**CNC cutting table for flat glass**

**Who needs it**
- Our dealers supply small glass workshops. There, two or three people carry sheets, score them by hand and snap them over an edge.
- They want a table that takes a full sheet, scores it by program and breaks it, with one operator.
- Volume: 60 a year.

**What it must do**
- Sheets up to 5,100 × 3,300 mm, 3 to 19 mm thick.
- Pick up a standing sheet, lower edge no more than 150 mm above the floor, and lay it flat. Up to 505 kg (full sheet, 12 mm), within 30 s. Heavier sheets come by crane.
- Carry a full 19 mm sheet (7,900 N). One person must be able to slide it about.
- Score any path: 2,500 mm/s along the table, 2,350 mm/s across.
- Break straight scores lengthwise and crosswise, up to 19 mm.

**Where it works**
- Indoors, 5 to 35 °C, with glass splinters and cutting oil.
- Table in a 7 × 5 m space; controls may stand apart.
- Working height 800 to 1,000 mm.
- Supply: 380 V three-phase, 10 kW; air at 6 bar.

**Delivery and upkeep**
- No shipped unit wider than 2.4 m; whole machine under 3,300 kg.
- Takes the trade's 5.6 mm cutting wheels (1.08 thick, 1.42 bore).
- Drives, guides and wearing parts from normal trade stock, because workshops do their own repairs.

**Safety**
- Emergency stop to IEC 60204-1. The fastest axis stops within 0.4 m of full speed.

**Maker**
- A machine builder with welding, sheet-metal, woodworking, plastics, turning and milling shops (mills up to 3 m), finishing and electrical assembly. Foundries, moulders, extruders and gear cutters are within reach.

The designer's answer:

**What a full sheet asks**

Glass weighs 2,500 kg/m³. A full 12 mm sheet is 5.1 × 3.3 × 0.012 × 2,500 = 505 kg; 19 mm gives 800 kg. The loader is sized by the first, the top and bars by the second.

**The bridge moves, the glass lies still**

A fixed gantry needs over 10.2 m if the sheet is fed under it lengthwise, or 6.6 × 5.1 m if it is fed crosswise, and the room is 7 × 5 m. So a bridge travels over a fixed top, 5,800 × 3,560 mm with its felt at 900. The wheel covers 5,320 × 3,550 mm.

The top is 4 mm felt on 22 mm plywood over steel joists. A 10 mm steel plate would weigh 1,620 kg, against about 300 kg for the plywood, and break the mass limit.

**Floating 800 kg by hand**

On felt, at a friction of 0.4, the heaviest sheet needs a 3.1 kN push. Ball casters would have to sink away before every score, because the glass must lie flat under the wheel. Air does both jobs: on to move, off to cut.

The sheet presses with 0.019 × 2,500 × 9.81 = 466 Pa, or about 510 Pa once the slots are taken off the area. A 2.2 kW fan at 3 kPa feeds 176 holes of 3 mm through capped joists, which double as ducts. I estimate a film of at least 800 Pa.

**Getting the sheet up from the floor**

Tilting the whole top would lift the boards and their frames with the glass. Six arms of about 18 kg, rising through slots, lift far less.

Arms hinged at the front edge would leave their feet near 900 mm. Instead each arm hangs on a 1,105 mm lever and slides out over a roller at the edge. After 104° of lever the arms stand at 78°, with the glass edge about 100 mm above the floor.

The worst moment comes with the arms flat. The sheet puts about 5.0 kN on the pins, 1.09 m from the shaft: 5.5 kN m. Arms and levers bring it to about 6.9 kN m. Two 80/40 hydraulic cylinders pull on 167 mm of effective lever there: 2 × 3,770 mm² × 10 N/mm² × 0.167 m = 12.6 kN m at 100 bar. Past vertical the load pulls the other way, so counterbalance valves hold both directions.

All levers are welded to one 90 × 8 tube. With a single central cylinder the outer pins would lag the inner ones by 11 mm; with two, the spread is under 4 mm. Shear in the tube is about 30 MPa, and bending beside the cylinders about 60. It runs in three split self-aligning bearings, because a welded shaft 4.1 m long won't be perfectly straight.

**Snapping in both directions**

Three cross bars and one long bar rise 20 mm above the felt. The long bar is in seven lengths, between the arm slots. I estimate 4.1 kN for 19 mm glass. One 80 mm air cylinder gives 2.6 kN after spring and seals, so each cross bar has two and the long bar three. The strips are HDPE, which is kind to glass but grows with heat. Each cross strip is therefore fixed in the middle and slides at its outer screws.

**Driving a four-metre bridge**

A 40 mm ball screw 5.8 m long would whirl below 300 rpm; at 40 mm lead it needs 3,750. Racks have no such limit. Driving one side only would put 2,700 N × 1.8 m on two pairs of blocks 190 mm apart, about 13 kN on each block. So each side has its own 850 W servo, 3:1 reducer and 60 mm pinion.

- **Along:** the motors give 1,020 N rated and 2,700 N peak. The 200 kg bridge needs 1,000 N for 5 m/s². Size 25 rails carry it: about 0.5 kN of its weight on each of four blocks, which are rated above 20.
- **Across:** 750 W through 8:1 onto a 120 mm pinion gives 300 N for a head of about 17 kg, on two size 15 rails.
- **Lift:** a 25 mm air cylinder presses with 491 mm² × 0.6 N/mm² − 65 N = 230 N. Air follows the glass surface, which a screw would not.
- **Swivel:** 100 W through a 2:1 belt gives 0.6 N m. Even 230 N sideways on the wheel's 1 mm trail asks only 0.23 N m.

The beam is a three-cell aluminium extrusion of about 85 kg. The same section in steel weighs 246 kg, and the bridge would then need 0.42 m to stop even before any reaction time. In aluminium it stops in 0.23 m, or 0.27 m with the relay's delay. At 60 a year the beams use about 5 t of profile, enough for a die of our own.

**A frame that ships in two and comes back true**

The base parts lengthwise, 285 mm behind the centre line. The tilt shaft, its cylinders and the long bar stay on the front half, and each X rail stays screwed down on its own half. The front half is 2.20 m wide over its chain rollers and dowels. Five dowels and five M12 bolts rejoin the halves. Each dowel is tight in the front stub (hole 9.98) and slides in the rear one (10.03), so the halves can be drawn apart.

The rails need straight seats 5.8 m long, beyond our mills. Bright flats are jacked true on the levelled frame, bedded in 3 mm of steel-filled epoxy and screwed.

**Processes for sixty a year**

Casting patterns and press tools don't suit this volume or these lengths. The frame is sawn hollow section, welded and painted; skirts, housings and console are laser-cut and folded. Head plates are milled 6061, since they locate guides and motors. The hood's cheeks are vacuum-formed ABS, which needs only a simple form. Rails, racks, servos, reducers, cylinders, fan, wheel holder and switchgear are bought.

**Cables that travel**

Eleven lines run from the terminal box and the air valves through a covered chain along the front, where splinters fall. Four go on through a second chain to the head. A small board there gathers the sensors onto one cable. The console stands apart, joined by two plugged trunks. Bare on the floor, these could trip someone carrying glass. So a rubber ramp, 45 mm high and screwed to the floor, covers both from 170 mm behind the console, where they reach the floor, to under the table's edge.

**Building and servicing it**

Weld both halves, join, level and ream the dowel holes. Part them to open the rear holes, paint and press in the dowels; then rejoin and bed the seats. Fit fan, hydraulics, shaft, arms and bar carriers while the top is open. Then top frames, boards, felt and skirts; then rails, end drives, beam and head; cables and covers last. On site, the cable ramp goes down over the trunks once they are plugged in. Fan, power pack and valves slide out sideways with a skirt off, the valves only after the terminal box in front of them, and the power pack after both. The hood swings up for oil and wheel changes.

**Check against the brief**

- **Sheet 5,100 × 3,300:** met, but a full sheet has only about 120 mm of room lengthwise between the parked head and the end of reach.
- **3 to 19 mm:** met for travel. The wheel clears 19 mm glass by 17 mm and reaches to 1 mm above the felt. The fitted 145° wheel suits 6 to 8 mm; other thicknesses need another wheel in the same holder.
- **505 kg, edge below 150 mm:** met by calculation, 12.6 against 6.9 kN m, at about 100 mm.
- **30 s:** met by calculation. At 9 l/min, picking the sheet up and laying it flat takes 26 s; the empty arms rise beforehand, in 20 s.
- **Carrying 7,900 N:** to be tested.
- **Sliding by hand:** to be tested; the film pressure is an estimate.
- **2,500 and 2,350 mm/s:** met by gearing. The bridge motors then turn at 2,390 rpm, above the 1,500 rpm to which their rated force holds, so heating is to be tested.
- **Any path:** the wheel swivels ±180°, so it takes every heading. How the controller carries a closed curve past 180° is to be worked out.
- **Breaking 19 mm:** to be tested; 5.2 kN on the weakest bar against an estimated 4.1.
- **Stop within 0.4 m:** met by calculation, 0.27 m; to be tested.
- **IEC 60204-1:** designed as a category 1 stop; to be tested.
- **7 × 5 m:** met, 5.9 × 4.4 m with the arms swinging out, or 6.2 m long with the hood open at the parking end.
- **Height, 800 to 1,000 mm:** met, 900 mm.
- **Shipping width, up to 2.4 m:** met, 2.20 m.
- **Mass, under 3,300 kg:** estimated at 2,600 kg; adding up the groups gives about 2,940. To be weighed.
- **10 kW, 6 bar:** met by ratings. Fan and power pack take 4.4 kW, the servos 2.55 and the 24 V supply 0.36: 7.3 kW before losses, and arms and bridge never move at once. The air cylinders are reckoned at 6 bar.
- **5 to 35 °C, splinters and oil:** to be tested.
- **Trade wheel, stock drives and guides:** met; the wheel is 5.6 × 1.08 mm with a 1.42 bore.
- **Wearing parts from stock:** missed in part. A workshop can't buy bushes and rollers of our own making. So each lever's eye takes two sintered bronze bushes, 20 × 25 × 20 mm, pressed in from either side: about 1.0 kN on 20 × 40 mm is 1.3 N/mm², and such bushes bear about 10. The chain along the front runs on two conveyor rollers, with under 50 N on each. Every table ships with cutting drawings for the felt, bar strips, foot pads and arm facings, so that a workshop can make them from stock felt, HDPE and rubber. The rollers under the arms are still turned by us. Before release, they must become catalogue parts that suit about 0.36 kN each, the load from a 19 mm sheet 1.6 m deep. Still to be worked out are a stock roller of at most 62 mm, as the side beam lies 5 mm below, and the pin, stirrup and keeper around it; the model doesn't have these yet.

Still open: the arms' plastic feet stand 20 mm above the felt, only 2.5 mm under the belt guard of the fully lowered head. The spindle's nose comes down to 15 mm, and in the last 19 mm of travel to the front it would strike a foot. Before release, the controller must keep the head up there, and the guard's gap needs a tolerance sum.

A trade-off I accept: parting the halves means taking off the bridge, arms and cross bars first.

design.py (build123d, millimetres) builds the pieces and their assembly, and ends with product, the parts list, where each made piece names the folder of its shop programs. Part 1 of 6:

FILE: design.py
"""CNC glass cutting table: air-float top, travelling bridge with a scoring head, six loading arms, four breaking bars."""

import math
from collections import defaultdict, namedtuple
from contextlib import contextmanager
from functools import cache

from build123d import *


X, Y, Z = Vector(1, 0, 0), Vector(0, 1, 0), Vector(0, 0, 1)
SIDES = (-1, 1)
ORIGIN = [(0, 0, 0)]
CUT = Mode.SUBTRACT
PITCH = {2: 0.4, 3: 0.5, 4: 0.7, 5: 0.8, 6: 1, 8: 1.25, 10: 1.5, 12: 1.75, 20: 2.5}
CLEAR = {2: 2.4, 3: 3.4, 4: 4.5, 5: 5.5, 6: 6.6, 8: 9, 10: 11, 12: 13.5, 20: 22}
RIVET_HOLE, THIN_WALL = {5: 7, 6: 9, 8: 11}, 3  # a thicker wall takes a long rivet nut
DOWEL_D, DOWEL_TIGHT = 10, 0.02

# ---- Table top
LENGTH, HALF_WIDTH, FELT_Z = 5800, 1780, 900
FELT_T, BOARD_T, TRIM_W, TRIM_T, LINER_T, LINER_H = 4, 22, 16, 2, 3, 25  # trims and slot liners stay 2 under the felt
BOARD_Z = FELT_Z - FELT_T - BOARD_T
SPLIT_Y, SPLIT_GAP = 285, 2  # frame, boards, felt and trims all part here for transport; the top frames end short of it
ARM_PITCH, SLOT_W, SLOT_END = 812, 60, 1020
ARM_X = [1064 + ARM_PITCH * i for i in range(6)]
BAY_X = [x + ARM_PITCH // 2 for x in ARM_X[:-1]]
BAR_X, PLAIN_X = BAY_X[::2], BAY_X[1::2]
BAR_Y, BAR_SLOT, BAR_STROKE = -55, 24, 25
BOARD_GAP, BAR_GAP = SLOT_W + 2 * LINER_T, BAR_SLOT + 4
HALF_ROWS = {-1: (TRIM_W - HALF_WIDTH, SPLIT_Y), 1: (SPLIT_Y, HALF_WIDTH - TRIM_W)}
BOARD_ROWS = {"Front": (-HALF_WIDTH, BAR_Y - BAR_SLOT / 2), "Middle": (BAR_Y + BAR_SLOT / 2, SPLIT_Y), "Rear": (SPLIT_Y, HALF_WIDTH)}
BOARD_SCREW_Y, TAPPING_SCREW = (-1700, -1300, -900, -500, -100, -10, 240, 320, 780, 1240, 1700), (4.8, 32)
# Air float: a row of holes down the middle of each panel gives a film of 800 Pa or more; 19 mm glass needs 510 Pa
AIR_PITCH, AIR_D, POCKET_D, FEED_D, PORT_D = 200, 3, 10, 10, 25  # holes in the boards, the felt and the joists, and the joists' inlets
AIR_Y = [BAR_Y + k * AIR_PITCH for k in range(-8, 9) if k]

# ---- Frame: hollow sections as (width, height, wall)
BASE_TUBE, POST_TUBE = (80, 120, 4), (80, 80, 3)
SIDE_TUBE, EDGE_TUBE, END_TUBE, JOIST_TUBE = (100, 150, 5), (50, 100, 3), (50, 100, 2), (40, 100, 2)
CAP_T, PLATE_T = 3, 12
TOP_Z = BOARD_Z - EDGE_TUBE[1]  # underside of the top frames
JOIST_Z, BEARER_Z, SIDE_Z = TOP_Z + 50, TOP_Z - 50, TOP_Z - 75
EDGE_Y, JOIST_END = HALF_WIDTH - 25, HALF_WIDTH - 50
SLOT_WALL, BAR_WALL = 37, 18  # from a slot's middle to the joists beside it
END_JOISTS, NARROW_MID = (360, 720, 5470), (ARM_PITCH - BOARD_GAP + BAR_GAP) / 4
AIR_X = sorted([*END_JOISTS, *PLAIN_X] + [x + s * NARROW_MID for x in BAR_X for s in SIDES])
JOIST_X = sorted([x + s * (SLOT_WALL + 20) for x in ARM_X for s in SIDES] + [x + s * (BAR_WALL + 20) for x in BAR_X for s in SIDES])
END_TUBE_X = (END_TUBE[0] / 2, LENGTH - END_TUBE[0] / 2)
BOARD_FIXINGS = [(x, y) for x in (*JOIST_X, *END_TUBE_X) for y in BOARD_SCREW_Y] + [(x, y) for x in AIR_X for y in BOARD_SCREW_Y[::2]]
EDGE_SPANS = list(zip([50] + [x + SLOT_WALL for x in ARM_X], [x - SLOT_WALL for x in ARM_X] + [LENGTH - 50]))
TOP_SCREW_X = [(a + b) // 2 + s * 150 for a, b in EDGE_SPANS for s in SIDES]
JOIST_SCREW_Y, JOIST_HOLE, JOIST_LUG, JOIST_LUG_SCREW = 22, 10, (30, 30, 10), 37  # every joist's inner end is screwed to its bearer, an air joist's by a lug
BASE_X, BASE_HALF, BASE_Z = 2800, 2665, 170
BASE_MID, BASE_TOP = BASE_Z + BASE_TUBE[1] / 2, BASE_Z + BASE_TUBE[1]
FOOT_X = (-2625, -900, 900, 2625)  # from the base's middle
END_X = (BASE_X + FOOT_X[0], BASE_X + FOOT_X[-1])
FRAME_X = sorted([*END_X, *BAR_X])
OUTER_Y, INNER_Y = 1650, {-1: 55, 1: SPLIT_Y + 40}
INSIDE_Y, SKIRT_Y, SIDE_Y = OUTER_Y - 40, OUTER_Y + 40, OUTER_Y + 90
CROSS_SPANS = {-1: (-INSIDE_Y, INNER_Y[-1] - 40), 1: (INNER_Y[1] + 40, INSIDE_Y)}
TIE_SPANS = {-1: (-INSIDE_Y, SPLIT_Y), 1: (SPLIT_Y, INSIDE_Y)}
TIE_Z = 540
TIE_TOP = TIE_Z + 40
STUB_W, STUB_H, STUB_T = 70, BEARER_Z - 50 - TIE_TOP, 30
STUB_DOWEL_Z, STUB_DOWEL = 20, 50
STUB_SLIP, STUB_LEAD = 0.03, 1  # the rear stubs' dowel holes: over size, and their lead-in
FRAME_EARTHS = [Vector(BAR_X[1] + STUB_W / 2, SPLIT_Y + s * STUB_T / 2, TIE_TOP + STUB_H / 2) for s in SIDES]

# ---- Skirts, pegs, edge rollers, chain tray
SKIRT_T, SKIRT_HEM, SKIRT_SCREW_Z, END_SKIRT_TOP, TONGUE_RUN = 1.5, 255, 272, 670, 200
MID_SKIRT, MID_END_SKIRT, SKIRT_INSET = 1800, 1900, 140
SIDE_SKIRT, END_SKIRT = BASE_HALF - MID_SKIRT // 2, SKIRT_Y - MID_END_SKIRT // 2
SIDE_SKIRT_AT, END_SKIRT_AT = BASE_HALF - SIDE_SKIRT / 2, SKIRT_Y - END_SKIRT / 2
SKIRT_SCREW_X = [at + s * (size / 2 - SKIRT_INSET) for at, size in ((-SIDE_SKIRT_AT, SIDE_SKIRT), (0, MID_SKIRT), (SIDE_SKIRT_AT, SIDE_SKIRT)) for s in SIDES]
SKIRT_SCREW_Y = [at + s * (size / 2 - SKIRT_INSET) for at, size in ((-END_SKIRT_AT, END_SKIRT), (0, MID_END_SKIRT), (END_SKIRT_AT, END_SKIRT)) for s in SIDES]
PEG_X, PEG_Z, PEG_SCREWS, PEG_FLANGE, PEG_FLANGE_T = (2840, 4110), 400, (48, 60), (72, 86), 10  # their rollers carry the X chain's upper run
PEG_D, PEG_SHOULDER, PEG_SPAN = 15, 20, (17, 196)
PEG_COLLAR, SUPPORT_D, SUPPORT_SPAN = (38, 13.5, 17), 50, (19, 194)  # the collar as (outside, wall, length)
ROLLER_X, ROLLER_OUT, ROLLER_PROUD, ROLLER_SLIDE = [752, *BAY_X, 5490], 32, 1, 4  # the rollers are set just over the felt, in slots
ROLLER_D, ROLLER_LENGTH, AXLE_LENGTH = 50, 410, 424
ROLLER_Z = FELT_Z + ROLLER_PROUD - ROLLER_D / 2
BRACKET_T, BRACKET_REACH, BRACKET_SCREW_Z = 4, 34, (805, 852)
TRAY_Y, TRAY_W, TRAY_H, TRAY_T, TRAY_SCREW_Y = -1775, 150, 42, 2, -1715
TRAY_SPANS, TRAY_BRACKET_X, TRAY_TUBE = ((300, 2350), (2350, 3300)), (886, 2350, 3172), (40, 40, 3)
TRAY_SCREW_X = [x + s * 9 for x in TRAY_BRACKET_X for s in SIDES]

# ---- Under the top
DUCT_X, DUCT_D, DUCT_WALL, DUCT_LENGTH, HOSE_LAP = PLAIN_X[0], 76, 2, 50, 36
AIR_BOX, AIR_BOX_DEPTH, INLET_D, INLET_X = (200, 80, 4), 60, 50, (-60, 0, 60)
DUCT_Y = SPLIT_Y + EDGE_TUBE[0] + AIR_BOX_DEPTH + CAP_T
FAN_D, FAN_AXIS, FAN_OUTLET = 300, 160, Vector(-120, -220, 265)
FAN_X, FAN_Y = DUCT_X - FAN_OUTLET.X, 1300
SHELF_PITCH, SHELF_X = 300, 5100
PACK_Y, ISLAND_Y, BOX_Y, UNIT_SCREWS = -550, -1100, -1430, (SHELF_PITCH, 240)
SERVICE_Y, SERVICE_Z = (-1520, -1020), (305, 490)  # the far end skirt's window at the sockets and the air filter

# ---- Breaking bars
STRIP_W, STRIP_TOP, STRIP_T, BACKING_T = 20, FELT_Z - 5, 12, 8
CROSS_STRIPS = {-1: (-1720, -165), 1: (55, 1720)}
STRIP_SLIDE, STRIP_SLOT, STRIP_POCKET, STRIP_WASHER_T = 8, 6, (12, 10), 1  # a cross strip is fixed at its middle screw and grows along slots at the outer two
LONG_STRIP, END_STRIP, END_STRIP_X, POST_PITCH = 610, 530, (685, 5495), 300
CROSS_CARRIER, LONG_CARRIER, LONG_SPAN = (30, 50, 3), (50, 50, 3), (460, 5720)
JACK_H, JACK_BORE, JACK_RODS, JACK_SCREWS, JACK_Y, PEDESTAL = 110, 80, (-58, 0, 58), 172, 900, (100, 100, 4)
LONG_Z = TIE_TOP + JACK_H  # undersides of the carriers
CROSS_Z = LONG_Z + PEDESTAL[1]
BACKING_Z = STRIP_TOP - STRIP_T - BACKING_T

# ---- Loading arms; an arm's own sizes are measured from its pin
SHAFT_Y, SHAFT_Z, SHAFT_D, SHAFT_WALL, SHAFT_END, TILT = -1250, 660, 90, 8, 35, 104  # the levers' full turn stands the arms at 78 degrees
HUB_BORE = SHAFT_D + 0.4  # the drawn tube's upper limit, EN 10305-1
JOURNAL_D, JOURNAL_PLAY, JOURNAL_LENGTH, COLLAR_D = 100, 0.2, 120, 112
PIN_Y, PIN_D, PIN_CIRCLE, PIN_FLANGE_T = -160, 20, 40, 2.5
PIN_PLAY, END_FLOAT = 0.1, 1  # pressing closes a bush by 0.045, and zinc takes 0.016
LEVER_T, LEVER_JIG, BUSH_D, BUSH_TIGHT, BUSH_LENGTH = 20, (70, 170), 25, 25.05, 20  # two bushes to an eye, each half in it
ARM_W, ARM_T, ARM_TOP, ARM_BOTTOM, SPINE_T, ARM_SUNK = 50, 3, 51, -49, 4, 4
PIN_Z = FELT_Z - ARM_SUNK - FELT_T - ARM_TOP  # a stowed arm's facing lies clear under the sheet
ARM_NOSE, ARM_TIP, NOSE_RUN, NOSE_RISE, TIP_RUN, TIP_H = -1648, 1165, 1000, 50, 230, 22
NOSE_SLOPE = math.atan2(NOSE_RISE, NOSE_RUN)
TOE_W, TOE_H, TOE_PAD, TOE_STEEL, TOE_SCREWS = 64, 28, 24, 20, (32, 20)  # the pad overhangs the steel on every side, and stays under the lowered head
GUIDE_Y, GUIDE_D, GUIDE_PIN_D, LUG_T = -1800, 60, 16, 10
GUIDE_Z = PIN_Z + ARM_BOTTOM + NOSE_RISE - (GUIDE_Y - PIN_Y - ARM_NOSE) * math.tan(NOSE_SLOPE) - (ARM_T + GUIDE_D / 2) / math.cos(NOSE_SLOPE)
KEEPER_T, KEEPER_HEAD, KEEPER_TAIL, KEEPER_PIN, KEEPER_PLAY, KEEPER_RUN, SOLE_SLOT = 5, 16, 58, (8, 35), 0.4, 785, 10
GUIDE_W, STIRRUP_W, STIRRUP_H, STIRRUP_T, STIRRUP_BACK = 63, 71, 32, 3, 38  # the drum, and the keeper's stirrup round its back
BEARING_PAD_T, BEARING_BOLTS, BEARING_W, BEARING_EAR = 15, 160, 60, 32
BEARING_FOOT, FOOT_PLAY, PAD_SHOULDER, PAD_LEAD = 200, 1, (20, 15), 0.5  # a block's foot lies between two shoulders; the rear one takes the rams' pull
PAD_SCREW_AT = Vector(0, -BEARING_FOOT / 2 - PAD_SHOULDER[0], BEARING_PAD_T + 6)  # a set screw in the front one presses the foot against it
CAP_STEP = (62, 8)  # the stepped joint that locates a block's cap in its base
CRANK_R, CRANK_ANGLE, ANCHOR_Y, FORK = 250, -135, -350, 32
RAM_BORE, RAM_ROD, RAM_D, RAM_PIN_D = 80, 40, 92, 25
RAM_X, ANCHOR_TUBE, ANCHOR_BEAM_Y = (BAR_X[0] + 130, BAR_X[2] - 130), (70, 70, 5), ANCHOR_Y + 85


def crank_pin(turn):
    angle = math.radians(CRANK_ANGLE + turn)
    return Vector(0, SHAFT_Y + CRANK_R * math.cos(angle), SHAFT_Z + CRANK_R * math.sin(angle))


ANCHOR = Vector(0, ANCHOR_Y, TIE_Z)
RAM_LENGTH, RAM_WAY = (crank_pin(0) - ANCHOR).length, (crank_pin(0) - ANCHOR).normalized()
RAM_STROKE, RAM_GLAND = RAM_LENGTH - (crank_pin(TILT) - ANCHOR).length, 505

# ---- Catalogue sizes of guides and drives
Guide = namedtuple("Guide", "rail_w rail_h sink screw width length height holes thread gap")
GUIDE_25, GUIDE_15 = Guide(23, 22, 9, 6, 48, 84, 40, 35, 8, 5.5), Guide(15, 15, 5.3, 4, 34, 61, 28, 26, 5, 4.3)  # HGR rails, HGH blocks
RAIL_PITCH = 60  # the X rails have a screw in every hole, the Y rails in every third; the caps in the holes are left off
Servo = namedtuple("Servo", "flange ear length pilot circle screw shaft reach")
X_SERVO, Y_SERVO, C_SERVO = Servo(130, 12, 137, 110, 145, 8, 19, 40), Servo(80, 8, 125, 70, 90, 5, 19, 35), Servo(40, 5, 100, 30, 46, 4, 8, 25)
Gearing = namedtuple("Gearing", "body length pilot circle screw plate shoulder face pinion")
X_GEARING, Y_GEARING = Gearing(115, 100, 80, 100, 8, 10, 38, 23, 60), Gearing(80, 110, 60, 70, 6, PLATE_T, 22, 16, 120)
OUTPUT_D, KEY_W, KEY_OUT, WASHER_T = 20, 6, 2.5, 3  # DIN 6885 key

# ---- X axis; rails and racks come in butted lengths, drawn as one
X_RANGE, X_RAIL_Z, X_RACK_Z, X_RAIL_LENGTH, X_RACK_LENGTH = (-20, 5300), 740, 641, 5790, 5600
SEAT_W, SEAT_T, BED_T = 25, 12, 3
SEAT_Y = SIDE_Y + SIDE_TUBE[0] / 2
X_RAIL_Y = SEAT_Y + BED_T + SEAT_T
X_RAIL_SCREWS = range(-2850, 2851, RAIL_PITCH)
X_RACK_SCREWS = X_RAIL_SCREWS[1::3]
SEAT_SCREWS = range(-2700, 2701, 6 * RAIL_PITCH)
BUFFER_Y, BUFFER_Z, BUFFER_SCREWS, BUFFER_PLATE_T, BUFFER_H = 1832, 685, (56, 96), 20, 38
END_PLATE_Y = X_RAIL_Y + GUIDE_25.height  # inner face
OUTBOARD_Y = END_PLATE_Y + PLATE_T
PINION_X, PINION_Z = 195, 682
# A bridge end, as (x, z) from its pinion
X_BLOCK, DOG, OVERRUN = 95, (350, 12, 16), 2
X_BLOCKS, X_SWITCHES = [(s * X_BLOCK, X_RAIL_Z - PINION_Z) for s in SIDES], [(s * X_BLOCK, 26) for s in SIDES]
X_STOPS = [end + s * OVERRUN for end, s in zip(X_RANGE, SIDES)]  # here the strikers meet the buffers, and the leading switch leaves its dog
DOG_X = [PINION_X + stop + s * (X_BLOCK - DOG[0] / 2) for stop, s in zip(X_STOPS, SIDES)]
STRIKER, STRIKER_X = (20, 35, 50), [face - stop - PINION_X for face, stop in zip((BUFFER_H, LENGTH - BUFFER_H), X_STOPS)]
MOTOR_SCREWS, MESH_SLIDE = [(s * 78, z) for s in SIDES for z in (0, -28)], 4
X_SWITCH_Y, Y_SWITCH_X, SWITCH_LENGTH, SWITCH_PITCH = SEAT_Y + DOG[1] + 1.5, 9.5, {"X": 70, "Y": 55}, 1  # M8 x 1; their faces are set 1.5 off the dogs
SWITCH_RANGE = {"X": 4, "Y": 2}  # the X dogs lie on the welded tube and share its bow
HOUSING = [(-133, -97), (-133, 150), (-60, 150), (-37, 173), (195, 173), (195, 98), (50, -97)]
HOUSING_T, HOUSING_DEPTH, HOUSING_LEAN = 1.5, 262, 9
HOUSING_LUGS, HOUSING_SCREW_OUT = [(-133, -42), (-133, 118), (195, 133)], 12
TOW_SCREWS, EARTH_AT = [(8, -82), (38, -82)], (150, 110)

# ---- Bridge beam; the Y axis and head are measured from the top edge of its tool side
BEAM_X, BEAM_Z, BEAM_HALF = 385, 1095, 2040
BEAM_W, BEAM_H, RIB_W, RIB_H, BEAM_WALL, BEAM_SEAT = 295, 165, 80, 60, 5, 10
BEAM_SEAT_X, BEAM_DOWEL_Y, BEAM_DOWEL = (-265, -40), 1950, 20
BEAM_BOLTS, BEAM_WASHER_T = [(x, y) for x in BEAM_SEAT_X for y in (1895, 2005)], 4
BEAM_CAP_SCREWS = [(-288, -157), (-288, -67), (-8, -157), (-8, -8)]
PAD_Z, PAD_W, GUSSET_H = BEAM_Z - BEAM_H - PLATE_T, 192, 58
CHAIN_X, RISER_Y, OUTLET_Y, CABLE_HOLE = -155, 1910, 105, 50
Y_RANGE, HEAD_Y = (-15, 3535), -1780
Y_RAIL_LENGTH, Y_RAIL_SCREWS = 3880, range(-1890, 1891, 3 * RAIL_PITCH)
TOP_RAIL_X, SIDE_RAIL_Z, Y_RACK_Z, Y_SWITCH_Z, Y_BLOCK = -40, -120, -16, -45, 80
Y_BUFFER_X, Y_BUFFER_Z, Y_BUFFER_D, Y_BUFFER_H, BUMPER_HALF, BUMPER_SCREWS = 16, -76, 30, 40, 124, (-80, 0, 80)
Y_STOP, Y_STOP_LENGTH, Y_STOP_SCREWS = OVERRUN - HEAD_Y - Y_RANGE[0] + BUMPER_HALF + Y_BUFFER_H, 70, (26, 56)
Y_BRAKING = 120  # from an inner dog to its buffer
Y_DOGS = (HEAD_Y, HEAD_Y + Y_RANGE[1], *(HEAD_Y + end + s * (OVERRUN - Y_BRAKING) for end, s in zip(Y_RANGE, SIDES)))


class Chain:
    """An energy chain as parked: its bend begins at start, with so many links in the lower and upper run, and so many pins in the bend."""

    def __init__(self, width, height, pitch, bar, start, lower, bend, upper, travel):
        self.width, self.height, self.pitch, self.bar = width, height, pitch, bar
        self.start, self.lower, self.bend, self.upper = start, lower, bend, upper
        self.angle = 180 / bend
        self.rise = pitch / math.tan(math.radians(self.angle / 2))
        self.towed = start + 0.98 * pitch  # the first free pin; a little short, for camber
        self.lifted = math.ceil(travel / (2 * pitch))
        self.fixed = [start + (self.lifted + 0.5) * pitch, start + (lower - 0.5) * pitch]  # the links that are screwed down
        self.moving = self.towed + (upper - 0.5) * pitch
        self.screws = [s * (width / 2 - 5) for s in SIDES]

    def bent(self, pin, travel):
        first = 1 + travel / (2 * self.pitch)
        return self.angle * max(0, min(pin + 1, first + self.bend) - max(pin, first))


X_CHAIN = Chain(width=106, height=48, pitch=91, bar=72, start=170, lower=32, bend=5, upper=1, travel=X_RANGE[1])
Y_CHAIN = Chain(width=90, height=28, pitch=55, bar=32, start=-2131, lower=40, bend=5, upper=4, travel=Y_RANGE[1])
X_CHAIN_Y, X_CHAIN_Z = -1780, BASE_Z + TRAY_T

# ---- Carriage and lift
FACE_X = GUIDE_15.height + PLATE_T  # front of the head plate; also the top of the saddles
HEAD_HALF, DECK_HALF, HEAD_BOTTOM, DECK_Z, DECK_T = 115, 114, -150, 100, 10
Y_MOTOR_X, Y_MOTOR_Z = -21, 58.5
WEB_X = Y_MOTOR_X + PLATE_T / 2
WEB_SCREW_Y, SADDLE_SCREW_Y, DECK_WEB_Y, DECK_FACE_Y = (58, 80), (78, 101), 46, 95
SPINDLE_X, SPINDLE_Z, LIFT, LIFT_Y = 88, -105, 35, 40
LIFT_RAIL_Z, LIFT_RAIL_LENGTH, LIFT_RAIL_SCREWS = -90, 120, (-30, 30)
HOUSING_W, HOUSING_H, BEARING_SPAN, TOOL_PLATE_T, TOOL_SCREWS = 40, 44, 25, 6, (28, 32)
BELT_CENTRES, BELT_Z, BIG_PULLEY, SMALL_PULLEY = 59.2, -17, 38.2, 19.1
BELT_SLIDE, GUARD_Z, GUARD_T, GUARD_SCREWS = (-1, 3), -32.5, 2, [(s * 20.5, -33) for s in SIDES]  # the motor slides in to take the belt, and out to tension it
NOSE_D, NOSE_Z, POST_D, POST_SCREW_Z, WHEEL_D, WHEEL_DROP, TRAIL = 16, -40, 6, -35, 5.6, 11.2, 1
SHELF_Z, SHELF_SCREWS, CYLINDER_SCREWS = 5, 26, [(-14, -14), (14, 14)]
POT_AT, POT_SCREWS, EYE_AT, EYE_SCREWS = (FACE_X + 9, 82, -35), (10, 100), (FACE_X, -100, -125), 24
BOARD_AT, BOARD_SIZE, BOARD_SCREWS, STANDOFF = (-95, 55), (90, 64), (80, 54), 10
BOARD_PLUGS = {"pressure valve": (0, -25), "oil valve": (22, -25), "edge sensor": (37, -10), "home switch": (37, 10), "potentiometer": (22, 25)}
DECK_UNITS = {"tank": (-245, -45, 90), "air": (-65, -62, 70), "oil": (-22, 0, 50)}  # x, y, screw pitch
DECK_HOLE, LAMP_LEAD = (-205, 76), (-32, -75)

# ---- Hood
HOOD_LEFT, HOOD_RIGHT, HOOD_TOP, HOOD_EAVE, HOOD_R, HOOD_CHAMFER, HOOD_T = -290, 152, 240, 40, 125, 45, 3
BAND_HALF, CEMENT, VISOR_X, PANEL_T = 70, 0.1, -60, 2
VISOR_RIB_Y, VISOR_RIB_T, VISOR_RIB_H, VISOR_RIB_RAMP = range(-63, 64, 42), 10, 11, 50  # ribs along the black top
RUNG_TURNS, RUNG_T, RUNG_H, RUNG_SUNK = range(0, 81, 20), 5, 5, 1  # rungs lie in notches across the ribs' bend
CHEEK = [(0, 0), (1.2, 22), (24, 44), (42, 45), (47, 48), (50, 50)]  # (inset, height) from the band out to the side
CHEEK_LEG = [*CHEEK[:2], (18, 44), (21, 45), (26, 48), (29, 50)]  # fuller down the leg
ARCH_RIGHT, ARCH_TOP, ARCH_R, HOOD_STOP_D = -15, 146, 55, 14
RACK_NOTCH, ARCH_NOTCH = (20, 6), (32, -52)  # the leg steps round the rack and the bumper
HOOD_STOP_AT = (ARCH_RIGHT - HOOD_STOP_D / 2, 62)
APRON_FLANGE, APRON_SCREW_Y, APRON_SCREW_Z, PANEL_SCREW_X, LAMP_AT = 25, (-90, 0, 90), (55, 135), (-245, -215, -60), (-38, 86)
HINGE_Y, HINGE_SIZE, HINGE_SCREWS, HINGE_T, HOOD_SWING = 50, (38, 44), (19, 26), 5, 156  # on the flat band, as the cheeks have draft
HINGE_AT = Vector(HOOD_LEFT - HINGE_T, 0, ARCH_TOP - 1)  # in the middle of the gap between hood and apron

GLASS_X, GLASS_Y, GLASS_T = (560, 2375), (-1690, 375), 6  # the sheet ends short of the parked head, so that the arms can raise it
GLASS_LIFT = 1000  # a crane takes the sheet off above the head, open or shut
PEDAL_AT, PEDAL_TURN = (1760, -1790, 0), -30

# ---- Operator console, measured from the floor under the middle of its front
CONSOLE = Vector(-100, -3560, 0)
CABINET_HALF, CABINET_DEPTH, CABINET_H, CABINET_T, STILE, LEG_H, FLOOR_Z = 450, 520, 950, 1.5, 70, 80, 95
DOORWAY, LINTEL_Z, DOOR_GAP, DOOR_DEPTH, DOOR_SWING = CABINET_HALF - STILE, 843, 3, 25, 94
PIVOT_X, PIVOT_Y, PIVOT_D, PIVOT_LENGTH, PIVOT_COLLAR = DOORWAY - 14, 13, 10, 7.5, (16, 3)
DOOR_Z = (FLOOR_Z + CABINET_T + PIVOT_COLLAR[1], LINTEL_Z - PIVOT_COLLAR[1] - 2.5)
LATCH_X, LATCH_Z, LATCH_SIZE, LATCH_PEG = 36, 570, (44, 105), -55
CONSOLE_TUBE, DESK_BEARER_X, DESK_SCREW_Y = (30, 30, 2), 415, (100, 420)
CAM_Y, CAM_T, CAM_SQUARE = DOOR_DEPTH + CONSOLE_TUBE[1] + 0.2, 3, 8  # the latches' cams turn in behind the mullion
DESK_X, DESK_Y, DESK_LOW, DESK_HIGH, DESK_HEM, DESK_BEVEL = (-460, 555), (-35, 555), 995, 1020, 850, 15
DESK_STEP, DESK_DROP = (-115, -60), (45, 125)  # where its top rises, and where its lower edge falls
PANEL_AT, PANEL_W, PANEL_PATH = Vector(-260, 235, DESK_LOW), 280, [(0, 0), (280, 0), (310, 50)]
PANEL_SCREWS = [(s * 130, y) for s in SIDES for y in (10, 264)]
PANEL_WINDOW = (PANEL_AT.X - 120, PANEL_AT.X + 120), (PANEL_AT.Y + 22, PANEL_AT.Y + 250)  # in the desk and the roof
PUSH_D, FITTING_PITCH, GLAND_D = 22, 1.5, 32  # IEC 60947-5-1 operators in 22.3 holes, and M32 glands
BUTTONS = {"Selector": [(-100, 42)], "White button": [(-52, 42)], "Green button": [(-4, 42), (44, 42), (-100, 225)], "Red button": [(-100, 135)], "Emergency stop": [(100, 42)]}
TOUCH_AT, TOUCH_CUTOUT, TOUCH_STUDS, HOLD_BUTTON_AT = (28, 170), (150, 110), 168, (-18, 417)
MONITOR_AT, MONITOR_SIZE, MONITOR_LEAN, BEZEL, VESA, VESA_Z = Vector(190, 425, 1035), (280, 30, 500), 11, 14, 100, 200
POST_SCREWS, VIDEO_HOLE, VIDEO_HOLE_D = [(s * 45, y) for s in SIDES for y in (490, 535)], (295, 495), 30
KEYBOARD_AT, KEYBOARD_SIZE, KEY_PITCH, MAT_AT, MAT_SIZE = (150, 160), (385, 150, 12), 17, (470, 160), (125, 140, 2)
PENDANT_AT, ISOLATOR_AT, INLET_AT, VENT_FAN_AT = (300, 670), (400, 660), (400, 240), (260, 300)  # (y, z) on the side walls
PENDANT_FEET, PENDANT_SEAM, PENDANT_H, MAGNET_X = 25, 52, 82, 88
HAN_POCKET, HAN_SCREWS, HAN_H, HAN_EXIT = (112, 34), (130, 35), 27, Vector(80, 0, 48)  # Han 24B housings
VENT_FAN, VENT_FAN_SCREWS, TRUNK_X, TRUNK_Z, TRUNK_D = 120, 136, (100, 160), 180, 20
TRUNK_Y, TRUNK_SHIFT = (CABINET_DEPTH + 110, 1900), 400  # the trunks run straight over the floor, from behind the console to under the table
RAMP_START, RAMP_LENGTH, RAMP_W, RAMP_TOP, RAMP_H, RAMP_EDGE = 60, 1200, 250, 110, 45, 5
RAMP_CHANNEL, RAMP_SCREW_X, RAMP_SCREW_Y = (11, 46, 30), 95, (80, 520, 680, 1120)  # a channel as (near side, far side, height)
GEAR_Y, GEAR_HALF, GEAR_Z, GEAR_EAR, CONSOLE_EARTH = 490, 370, (330, 800), 12, Vector(-330, 478, 350)  # the mounting plate
GEAR = {  # on the mounting plate: (width, depth, height), and each one's (x, z)
    "Servo drive": ((55, 150, 160), [(-320, 670), (-240, 670), (-160, 670)]),
    "Swivel drive": ((40, 130, 160), [(-85, 670)]),
    "Controller": ((200, 90, 160), [(140, 670)]),
    "Power supply": ((50, 115, 125), [(310, 670)]),
    "Switchgear": ((300, 85, 90), [(-190, 420)]),
    "Terminal rail": ((300, 85, 60), [(190, 420)]),
}
MAINS_PLUG_AT = Vector(-500, -40, 35)

# ==== Features

Bore = namedtuple("Bore", "at way d depth kind blind sink pitch")
HOLE_TABLE = []  # the drilled, reamed and threaded features of the piece being built


def block(x, y, z, mode=Mode.ADD):
    """A box; each size is a centred length or (from, to)."""
    spans = [sorted(s) if isinstance(s, tuple) else (-s / 2, s / 2) for s in (x, y, z)]
    with Locations(tuple(a for a, b in spans)):
        Box(*(b - a for a, b in spans), align=Align.MIN, mode=mode)


def rounds(points, way, d, length, mode=Mode.ADD):
    with Locations(*[Plane(p, z_dir=way) for p in points]):
        Cylinder(d / 2, length, align=(Align.CENTER, Align.CENTER, Align.MIN), mode=mode)


def drill(points, way, d, depth, kind="drill", blind=False, sink=0, pitch=0):
    rounds(points, way, d, depth, CUT)
    if sink:
        with Locations(*[Plane(p, z_dir=way) for p in points]):
            Cone(sink / 2, d / 2, (sink - d) / 2, align=(Align.CENTER, Align.CENTER, Align.MIN), mode=CUT)
    HOLE_TABLE.extend(Bore(Vector(p), way, d, depth, kind, blind, sink, pitch) for p in points)


def tap(points, way, d, depth, blind=False, fine=0):
    drill(points, way, d, depth, "tap", blind, pitch=fine or PITCH[d])
    if blind:
        rounds(points, way, round(d - PITCH[d], 1), depth + 2 * PITCH[d], CUT)


def nut_seat(points, way, d, wall):
    """The hole for a flush rivet nut, in a wall that is too thin to tap."""
    drill(points, way, RIVET_HOLE[d], wall, "seat", sink=RIVET_HOLE[d] + 1)


def stud(points, way, d, length, fine=0):
    rounds(points, way, d, length)
    HOLE_TABLE.extend(Bore(Vector(p), way, d, length, "stud", False, 0, fine or PITCH[d]) for p in points)


def across(way, at=0):
    """The sketch plane square to an axis: (y, z) for X, (x, z) for Y, (x, y) for Z."""
    return Plane.YZ.offset(at) if way == X else Plane.XZ.offset(-at) if way == Y else Plane.XY.offset(at)


def outline(plane, corners):
    """A sketch through corners (u, v) or (u, v, radius)."""
    with BuildSketch(plane) as sketch:
        Polygon(*[c[:2] for c in corners], align=None)
        for u, v, radius in (c for c in corners if len(c) == 3):
            fillet(sketch.vertices().sort_by_distance((u, v, 0))[0], radius)
    return sketch.sketch


def prism(way, corners, start, end, mode=Mode.ADD):
    extrude(outline(across(way, start), corners), end - start, dir=way, mode=mode)


def oblong(u, v, radius):
    (u0, u1), (v0, v1) = [s if isinstance(s, tuple) else (-s / 2, s / 2) for s in (u, v)]
    return [(u0, v0, radius), (u1, v0, radius), (u1, v1, radius), (u0, v1, radius)]


def upright_slots(points, d, slide, start, end):
    """Slots through y, about points (x, z)."""
    with BuildSketch(across(Y, start)) as slots, Locations(*points):
        SlotCenterToCenter(slide, d, rotation=90)
    extrude(slots.sketch, end - start, dir=Y, mode=CUT)


def hollow_section(way, size, start, end):
    width, height, wall = size
    prism(way, oblong(width, height, 2 * wall), start, end)
    prism(way, oblong(width - 2 * wall, height - 2 * wall, wall), start, end, CUT)


def ring(way, outer, inner, start, end):
    rounds([way * start], way, outer, end - start)
    rounds([way * start], way, inner, end - start, CUT)


def spun(profile, mode=Mode.ADD):
    """A body of revolution about Z through (diameter, z)."""
    revolve(outline(Plane.XZ, [(d / 2, z) for d, z in profile]), Axis.Z, mode=mode)


def beside(path, t):
    """The line that runs t to the left of a path."""
    normals = [Z.cross(Vector(b) - Vector(a)).normalized() for a, b in zip(path, path[1:])]
    mitres = [(a + b) / (1 + a.dot(b)) for a, b in zip([normals[0], *normals], [*normals, normals[-1]])]
    return [(p[0] + t * m.X, p[1] + t * m.Y) for p, m in zip(path, mitres)]


def folded(path, t, radius):
    """The section of a sheet that lies to the left of a path, bent at each corner with that inside radius."""
    far = beside(path, t)
    lefts = [(Vector(b) - Vector(a)).cross(Vector(c) - Vector(b)).Z > 0 for a, b, c in zip(path, path[1:], path[2:])]
    near_bends = [(*p, radius + t * left) for p, left in zip(path[1:], lefts)]
    far_bends = [(*p, radius + t * (not left)) for p, left in zip(far[1:], lefts)]
    return [path[0], *near_bends, path[-1], far[-1], *far_bends[::-1], far[0]]


def four(u, v):
    return [(a * u / 2, b * v / 2) for a in SIDES for b in SIDES]


def bolt_circle(d):
    return four(d / math.sqrt(2), d / math.sqrt(2))


def within(values, span):
    return [v for v in values if span[0] < v < span[1]]


# ==== Base frame


def base_beam(skirted):
    with BuildPart() as p:
        hollow_section(X, BASE_TUBE, CAP_T - BASE_HALF, BASE_HALF - CAP_T)
        drill([(x, 0, -60) for x in FOOT_X], Z, CLEAR[20], 4)
        if skirted:
            nut_seat([(x, -40, SKIRT_SCREW_Z - BASE_MID) for x in SKIRT_SCREW_X], Y, 6, 4)
    return p.part


def make_outer_base_beam():
    return base_beam(skirted=True)


def make_inner_base_beam():
    return base_beam(skirted=False)


def base_end(half):
    start, end = CROSS_SPANS[half]
    with BuildPart() as p:
        hollow_section(Y, BASE_TUBE, 0, end - start)
        for s in SIDES:
            nut_seat([(s * 40, y - start, SKIRT_SCREW_Z - BASE_MID) for y in within(SKIRT_SCREW_Y, (start, end))], X * -s, 6, 4)
    return p.part


def make_front_base_end():
    return base_end(-1)


def make_rear_base_end():
    return base_end(1)


def shelf_tube(half, units):
    start, end = CROSS_SPANS[half]
    with BuildPart() as p:
        hollow_section(Y, BASE_TUBE, 0, end - start)
        nut_seat([(0, y + s * UNIT_SCREWS[1] / 2 - start, 60) for y in units for s in SIDES], -Z, 8, 4)
    return p.part


def make_front_shelf_tube():
    return shelf_tube(-1, (PACK_Y, ISLAND_Y, BOX_Y))


def make_rear_shelf_tube():
    return shelf_tube(1, (FAN_Y,))


def tube_cap(size):
    with BuildPart() as p:
        prism(X, oblong(size[0], size[1], 2 * size[2]), -CAP_T / 2, CAP_T / 2)
    return p.part


def make_base_cap():
    return tube_cap(BASE_TUBE)


def make_edge_cap():
    return tube_cap(EDGE_TUBE)


def make_joist_cap():  # keeps the air in
    return tube_cap(JOIST_TUBE)


def make_foot_plate():
    with BuildPart() as p:
        block(80, 50, (-20, 0))
        tap([(0, 0, -20)], Z, 20, 20)
    return p.part


def make_levelling_foot():
    with BuildPart() as p:
        spun([(0, 0), (110, 0), (110, 20), (100, 26), (40, 32), (0, 32)])
        with BuildSketch(Plane.XY.offset(32)):
            RegularPolygon(15, 6, major_radius=False)
        extrude(amount=16)
        stud([(0, 0, 48)], Z, 20, 150)
    return p.part


def make_outer_leg():
    with BuildPart() as p:
        hollow_section(Z, POST_TUBE, 0, TOP_Z - BASE_TOP - 10)
    return p.part


def make_peg_leg():
    with BuildPart() as p:
        add(make_outer_leg())
        nut_seat([(x, -40, PEG_Z - BASE_TOP + z) for x, z in four(*PEG_SCREWS)], Y, 6, 3)
    return p.part


def make_inner_leg():
    with BuildPart() as p:
        hollow_section(Z, POST_TUBE, 0, TIE_Z - 40 - BASE_TOP)
    return p.part


def tie(half, at_end):
    start, end = TIE_SPANS[half]
    with BuildPart() as p:
        hollow_section(Y, POST_TUBE, 0, end - start)
        if at_end:
            for s in SIDES:
                nut_seat([(s * 40, y - start, 0) for y in within(SKIRT_SCREW_Y, (start, end))], X * -s, 6, 3)
        elif start < BAR_Y < end:
            nut_seat([(0, BAR_Y + s * JACK_SCREWS / 2 - start, 40) for s in SIDES], -Z, 6, 3)
    return p.part


def make_front_tie():
    return tie(-1, at_end=False)


def make_rear_tie():
    return tie(1, at_end=False)


def make_front_end_tie():
    return tie(-1, at_end=True)


def make_rear_end_tie():
    return tie(1, at_end=True)


def stub(dowel_hole, sink=0):  # the halves are bolted together through these
    with BuildPart() as p:
        block(STUB_W, STUB_T, (0, STUB_H))
        drill([(0, -STUB_T / 2, STUB_H / 2)], Y, CLEAR[12], STUB_T)
        drill([(0, -STUB_T / 2, STUB_DOWEL_Z)], Y, dowel_hole, STUB_T, "ream", sink=sink)  # reamed in pairs, so that the halves come together again as they were set
        tap([(STUB_W / 2, 0, STUB_H / 2)], -X, 6, 12, blind=True)  # for an earth lug, its face left bare
    return p.part


def make_stub():  # on the front half: its ISO 2338 m6 dowel is pressed in and stays there
    return stub(DOWEL_D - DOWEL_TIGHT)


def make_rear_stub():  # slides off its greased dowel when the table is parted
    return stub(DOWEL_D + STUB_SLIP, sink=DOWEL_D + 2 * STUB_LEAD)


def bearer(half, walls):
    """Carries the joists' inner ends, and is the fan's manifold."""
    with BuildPart() as p:
        hollow_section(X, EDGE_TUBE, CAP_T, LENGTH - CAP_T)
        drill([(x, 0, 50) for x in AIR_X], -Z, PORT_D, 3)
        nut_seat([(x, half * (JOIST_SCREW_Y - 25), 50) for x in sorted([*JOIST_X, *END_TUBE_X, *(x + JOIST_LUG_SCREW for x in AIR_X)])], -Z, 8, 3)
        for s in walls:
            drill([(DUCT_X + x, s * 25, 0) for x in INLET_X], Y * -s, INLET_D, 3)
    return p.part


def make_front_bearer():
    return bearer(-1, (1,))


def make_rear_bearer():
    return bearer(1, SIDES)


def side_beam(half):
    with BuildPart() as p:
        hollow_section(X, SIDE_TUBE, PLATE_T, LENGTH - PLATE_T)
        nut_seat([(x, half * (EDGE_Y - SIDE_Y), 75) for x in TOP_SCREW_X], -Z, 8, 5)
        nut_seat([(BASE_X + x, 0, -75) for x in SKIRT_SCREW_X], Z, 6, 5)
        tap([(LENGTH / 2 + x, half * 50, z - SIDE_Z) for x in SEAT_SCREWS for z in (X_RAIL_Z, X_RACK_Z)], Y * -half, 5, 5)
    return p.part


def make_front_side_beam():
    return side_beam(-1)


def make_rear_side_beam():
    return side_beam(1)


def make_side_beam_end():
    with BuildPart() as p:
        prism(X, oblong(SIDE_TUBE[0], SIDE_TUBE[1], 10), -PLATE_T / 2, PLATE_T / 2)
        tap([(-PLATE_T / 2, y, z) for y, z in four(*BUFFER_SCREWS)], X, 10, PLATE_T)
    return p.part


def make_seat():
    """The bright flat under an X rail or rack. It is never welded: on the joined and levelled base it is jacked straight and parallel to 0.03
    by set screws in its tapped holes, and its bed cures there."""
    with BuildPart() as p:
        block(X_RAIL_LENGTH, SEAT_W, (0, SEAT_T))
        tap([(x, 0, SEAT_T) for x in X_RAIL_SCREWS], -Z, 6, SEAT_T)
        drill([(x, 0, SEAT_T) for x in SEAT_SCREWS], -Z, CLEAR[5], SEAT_T, sink=12.2)
    return p.part


def make_seat_bed():  # takes up the welded tube's bow and twist; the set screws leave its holes
    with BuildPart() as p:
        block(X_RAIL_LENGTH, SEAT_W, (-BED_T, 0))
        rounds([(x, 0, 0) for x in (*X_RAIL_SCREWS, *SEAT_SCREWS)], -Z, CLEAR[6], BED_T, CUT)
    return p.part


def make_switch_dog():
    with BuildPart() as p:
        block(*DOG)
    return p.part


def make_buffer_plate():
    out, up, x = BUFFER_Y - SIDE_Y, BUFFER_Z - SIDE_Z, -BUFFER_PLATE_T / 2
    with BuildPart() as p:
        prism(X, [(-50, -75, 12), (45, -75, 12), (out + 32, up - 30, 28), (out + 32, up + 26, 28), (45, 75, 12), (-50, 75, 12)], x, -x)
        drill([(x, y, z) for y, z in four(*BUFFER_SCREWS)], X, CLEAR[10], BUFFER_PLATE_T)
        tap([(x, out, up)], X, 10, BUFFER_PLATE_T)
    return p.part


def make_x_buffer():
    with BuildPart() as p:
        rounds(ORIGIN, Z, 54, BUFFER_H)
        fillet(p.edges().sort_by(Axis.Z)[-1], 7)
        stud(ORIGIN, -Z, 10, 10)
    return p.part


def make_y_buffer():
    with BuildPart() as p:
        rounds(ORIGIN, Z, Y_BUFFER_D, Y_BUFFER_H)
        fillet(p.edges().sort_by(Axis.Z)[-1], 4)
        stud(ORIGIN, -Z, 8, 10)
    return p.part


def make_y_stop():  # x = 0 on the beam, y = 0 under the buffer
    with BuildPart() as p:
        block((0, Y_BUFFER_D), (0, Y_STOP_LENGTH), Y_BUFFER_D)
        drill([(0, y, 0) for y in Y_STOP_SCREWS], X, CLEAR[8], Y_BUFFER_D)
        tap([(Y_BUFFER_X, 0, 0)], Y, 8, 12, blind=True)
    return p.part


# ==== Top frames, boards, felt


def board_pilots(rows, span, wall):
    """The fitter spots these through the boards"""
    drill([(0, y - SPLIT_Y, 50) for y in within(rows, span)], -Z, 3.8, wall)


def bearer_screw_holes(half, wall):  # the upper one passes the head and the driver
    drill([(0, half * JOIST_SCREW_Y, -50)], Z, JOIST_HOLE, wall)
    drill([(0, half * JOIST_SCREW_Y, 50)], -Z, 15, wall)


def joist(half, air=False):
    """Measured from the split. An air joist is capped; it is fed from the bearer underneath and blows through the top."""
    span = sorted((SPLIT_Y + half * (SPLIT_GAP + CAP_T), half * JOIST_END))
    with BuildPart() as p:
        hollow_section(Y, JOIST_TUBE, span[0] - SPLIT_Y, span[1] - SPLIT_Y)
        if air:
            drill([(0, half * 25, -50)], Z, PORT_D, 2)
            drill([(0, y - SPLIT_Y, 50) for y in within(AIR_Y, span)], -Z, FEED_D, 2)
        else:
            bearer_screw_holes(half, JOIST_TUBE[2])
        board_pilots(BOARD_SCREW_Y[::2] if air else BOARD_SCREW_Y, span, JOIST_TUBE[2])
    return p.part


def make_front_joist():
    return joist(-1)


def make_rear_joist():
    return joist(1)


def make_front_air_joist():
    return joist(-1, air=True)


def make_rear_air_joist():
    return joist(1, air=True)


def make_joist_lug():  # x = 0 in the middle of its joist
    side, (width, length, height) = JOIST_TUBE[0] / 2, JOIST_LUG
    with BuildPart() as p:
        block((side, side + width), length, (0, height))
        drill([(JOIST_LUG_SCREW, 0, 0)], Z, JOIST_HOLE, height)
    return p.part


def end_tube(half):
    span = sorted((SPLIT_Y + half * SPLIT_GAP, half * (HALF_WIDTH - CAP_T)))
    with BuildPart() as p:
        hollow_section(Y, END_TUBE, span[0] - SPLIT_Y, span[1] - SPLIT_Y)
        bearer_screw_holes(half, END_TUBE[2])
        board_pilots(BOARD_SCREW_Y, span, END_TUBE[2])
    return p.part


def make_front_end_tube():
    return end_tube(-1)


def make_rear_end_tube():
    return end_tube(1)


def edge_tube(span, rollers):
    start, end = span
    with BuildPart() as p:
        hollow_section(X, EDGE_TUBE, 0, end - start)
        drill([(x - start, 0, -50) for x in within(TOP_SCREW_X, span)], Z, CLEAR[8], 3)
        drill([(x - start, 0, 50) for x in within(TOP_SCREW_X, span)], -Z, 18, 3)  # for the driver
        for x in within(rollers, span):
            nut_seat([(x - start + s * (AXLE_LENGTH / 2 + BRACKET_REACH), -25, z - JOIST_Z) for s in SIDES for z in BRACKET_SCREW_Z], Y, 6, 3)
    return p.part


def make_left_edge_tube():
    return edge_tube(EDGE_SPANS[0], ROLLER_X)


def make_middle_edge_tube():
    return edge_tube(EDGE_SPANS[1], ROLLER_X)


def make_right_edge_tube():
    return edge_tube(EDGE_SPANS[-1], ROLLER_X)


def make_rear_edge_tube():
    return edge_tube((EDGE_SPANS[0][0], EDGE_SPANS[-1][1]), [])


def make_slot_end():
    with BuildPart() as p:
        hollow_section(X, JOIST_TUBE, -SLOT_WALL, SLOT_WALL)
    return p.part

BOARD_SPANS = {
    "left": [(0, ARM_X[0] - BOARD_GAP / 2)],
    "narrow": [tuple(sorted((x + s * BAR_GAP / 2, x + s * (ARM_PITCH - BOARD_GAP) / 2))) for x in BAR_X for s in SIDES],
    "wide": [(x - (ARM_PITCH - BOARD_GAP) / 2, x + (ARM_PITCH - BOARD_GAP) / 2) for x in PLAIN_X],
    "right": [(ARM_X[-1] + BOARD_GAP / 2, LENGTH)],
}


def board(kind, row):
    """A narrow board is symmetric, and fits either side of a bar."""
    (left, right), (front, rear) = BOARD_SPANS[kind][0], BOARD_ROWS[row]
    with BuildPart() as p:
        block((0, right - left), (front, rear), (0, BOARD_T))
        drill([(x - left, y, BOARD_T) for x in within(AIR_X, (left, right)) for y in within(AIR_Y, (front, rear))], -Z, AIR_D, BOARD_T)
        drill([(x - left, y, BOARD_T) for x, y in BOARD_FIXINGS if left < x < right and front < y < rear], -Z, CLEAR[5], BOARD_T, sink=10.75)
    return p.part


def make_front_left_board():
    return board("left", "Front")


def make_front_narrow_board():
    return board("narrow", "Front")


def make_front_wide_board():
    return board("wide", "Front")


def make_front_right_board():
    return board("right", "Front")


def make_middle_left_board():
    return board("left", "Middle")


def make_middle_narrow_board():
    return board("narrow", "Middle")


def make_middle_wide_board():
    return board("wide", "Middle")


def make_middle_right_board():
    return board("right", "Middle")


def make_rear_left_board():
    return board("left", "Rear")


def make_rear_narrow_board():
    return board("narrow", "Rear")


def make_rear_wide_board():
    return board("wide", "Rear")


def make_rear_right_board():
    return board("right", "Rear")


def make_slot_filler():
    with BuildPart() as p:
        block(BOARD_GAP, (0, HALF_WIDTH - SLOT_END), (0, BOARD_T))
    return p.part


STRIP_X = [END_STRIP_X[0], *BAY_X, END_STRIP_X[1]]
FELT_SEAMS = [TRIM_W, *ARM_X, LENGTH - TRIM_W]


def felt(bay, half):
    """One bay's felt on one half of the table, measured from the middle of that bay's strip."""
    mid, columns, rows = STRIP_X[bay], FELT_SEAMS[bay : bay + 2], HALF_ROWS[half]
    with BuildPart() as p:
        block((columns[0] - mid, columns[1] - mid), rows, (0, FELT_T))
        for x in set(columns) & set(ARM_X):
            block((x - mid - BOARD_GAP / 2, x - mid + BOARD_GAP / 2), (-HALF_WIDTH, SLOT_END), (0, FELT_T), CUT)
        block((LONG_STRIP if mid in BAY_X else END_STRIP) + 6, (BAR_Y - BAR_SLOT / 2, BAR_Y + BAR_SLOT / 2), (0, FELT_T), CUT)
        if mid in BAR_X:
            for start, end in CROSS_STRIPS.values():
                block(BAR_SLOT, (start - 3, end + 3), (0, FELT_T), CUT)
        rounds([(x - mid, y, 0) for x in within(AIR_X, columns) for y in within(AIR_Y, rows)], Z, POCKET_D, FELT_T, CUT)
    return p.part


def make_front_left_felt():
    return felt(0, -1)


def make_front_slit_felt():
    return felt(1, -1)


def make_front_plain_felt():
    return felt(2, -1)


def make_front_right_felt():
    return felt(6, -1)


def make_rear_left_felt():
    return felt(0, 1)


def make_rear_slit_felt():
    return felt(1, 1)


def make_rear_plain_felt():
    return felt(2, 1)


def make_rear_right_felt():
    return felt(6, 1)


def trim(length):
    with BuildPart() as p:
        block((0, length), (0, TRIM_W), (0, TRIM_T))
    return p.part


def make_rear_trim():
    return trim(LENGTH)


def make_front_end_trim():
    return trim(HALF_WIDTH - TRIM_W + SPLIT_Y)


def make_rear_end_trim():
    return trim(HALF_WIDTH - TRIM_W - SPLIT_Y)


def make_left_trim():
    return trim(ARM_X[0] - BOARD_GAP / 2)


def make_middle_trim():
    return trim(ARM_PITCH - BOARD_GAP)


def make_right_trim():
    return trim(LENGTH - ARM_X[-1] - BOARD_GAP / 2)


def liner(span):
    """Covers the boards' edges in an arm's slot; z = 0 on the boards."""
    with BuildPart() as p:
        block(LINER_T, span, (TRIM_T - LINER_H, TRIM_T))
    return p.part


def make_front_liner():
    return liner(BOARD_ROWS["Front"])


def make_middle_liner():
    return liner(BOARD_ROWS["Middle"])


def make_rear_liner():
    return liner((SPLIT_Y, SLOT_END))


def make_end_liner():
    return liner(SLOT_W)


def make_glass_sheet():
    with BuildPart() as p:
        block((0, GLASS_X[1] - GLASS_X[0]), (0, GLASS_Y[1] - GLASS_Y[0]), (0, GLASS_T))
    return p.part


# ==== Skirts and fittings


def skirt(length, at_end, tongue=False, window=None):
    """Faces -y, with z = 0 at the base's underside; its top edge is folded outward."""
    half, hem = length / 2 - 0.5, SKIRT_HEM - BASE_Z
    top, flange = (END_SKIRT_TOP - BASE_Z, 20) if at_end else (SIDE_Z - 75 - BASE_Z, 65)
    columns = [s * (length / 2 - SKIRT_INSET) for s in SIDES]
    holes = [(x, z) for x in columns for z in ([SKIRT_SCREW_Z, TIE_Z] if at_end else [SKIRT_SCREW_Z])]
    with BuildPart() as p:
        prism(X, folded([(0, 2 if tongue else hem), (0, top), (-flange, top)], SKIRT_T, 2), -half, half)
        if tongue:
            for s in SIDES:
                prism(Y, [(s * half, hem), (s * half, 2), (s * (half - TONGUE_RUN), 2)], -SKIRT_T, 0, CUT)
        rounds([(x, 0, z - BASE_Z) for x, z in holes], -Y, 8, SKIRT_T, CUT)
        if window:
            prism(Y, window, -SKIRT_T, 0, CUT)
        if not at_end:
            rounds([(x, SKIRT_Y - SIDE_Y, top) for x in columns], -Z, 8, SKIRT_T, CUT)
    return p.part


def peg_window(at):
    """The peg's flange bears on its leg, and the skirt comes off over it."""
    return [(at + x, PEG_Z - BASE_Z + z, r) for x, z, r in oblong(PEG_FLANGE[0] + 4, PEG_FLANGE[1] + 4, 8)]


def make_side_skirt():
    return skirt(SIDE_SKIRT, at_end=False)


def make_side_peg_skirt():
    return skirt(SIDE_SKIRT, at_end=False, window=peg_window(PEG_X[1] - BASE_X - SIDE_SKIRT_AT))


def make_middle_skirt():
    return skirt(MID_SKIRT, at_end=False, tongue=True)


def make_middle_peg_skirt():
    return skirt(MID_SKIRT, at_end=False, tongue=True, window=peg_window(PEG_X[0] - BASE_X))


def make_end_skirt():
    return skirt(END_SKIRT, at_end=True)


def make_service_skirt():
    return skirt(END_SKIRT, at_end=True, window=oblong(tuple(y + END_SKIRT_AT for y in SERVICE_Y), tuple(z - BASE_Z for z in SERVICE_Z), 20))


def make_middle_end_skirt():
    return skirt(MID_END_SKIRT, at_end=True, tongue=True)


def make_peg_flange():
    with BuildPart() as p:
        prism(Y, oblong(*PEG_FLANGE, 6), -PEG_FLANGE_T, 0)
        drill([(x, 0, z) for x, z in four(*PEG_SCREWS)], -Y, CLEAR[6], PEG_FLANGE_T)
        drill(ORIGIN, -Y, CLEAR[10], PEG_FLANGE_T, sink=23.4)
    return p.part


def make_peg_collar():
    """Keeps the roller off the flange's screws."""
    d, wall, length = PEG_COLLAR
    with BuildPart() as p:
        ring(Z, d, d - 2 * wall, 0, length)
    return p.part


def make_peg():  # the support roller's own axle, z = 0 on the flange; it stands on the collar
    (start, end), low, high = PEG_SPAN, SUPPORT_SPAN[0] - 0.2, SUPPORT_SPAN[1] + 0.2
    with BuildPart() as p:
        spun([(0, start), (PEG_SHOULDER, start), (PEG_SHOULDER, low), (PEG_D, low), (PEG_D, high), (PEG_SHOULDER, high), (PEG_SHOULDER, end), (0, end)])
        tap([(0, 0, start)], Z, 10, 16, blind=True)
    return p.part
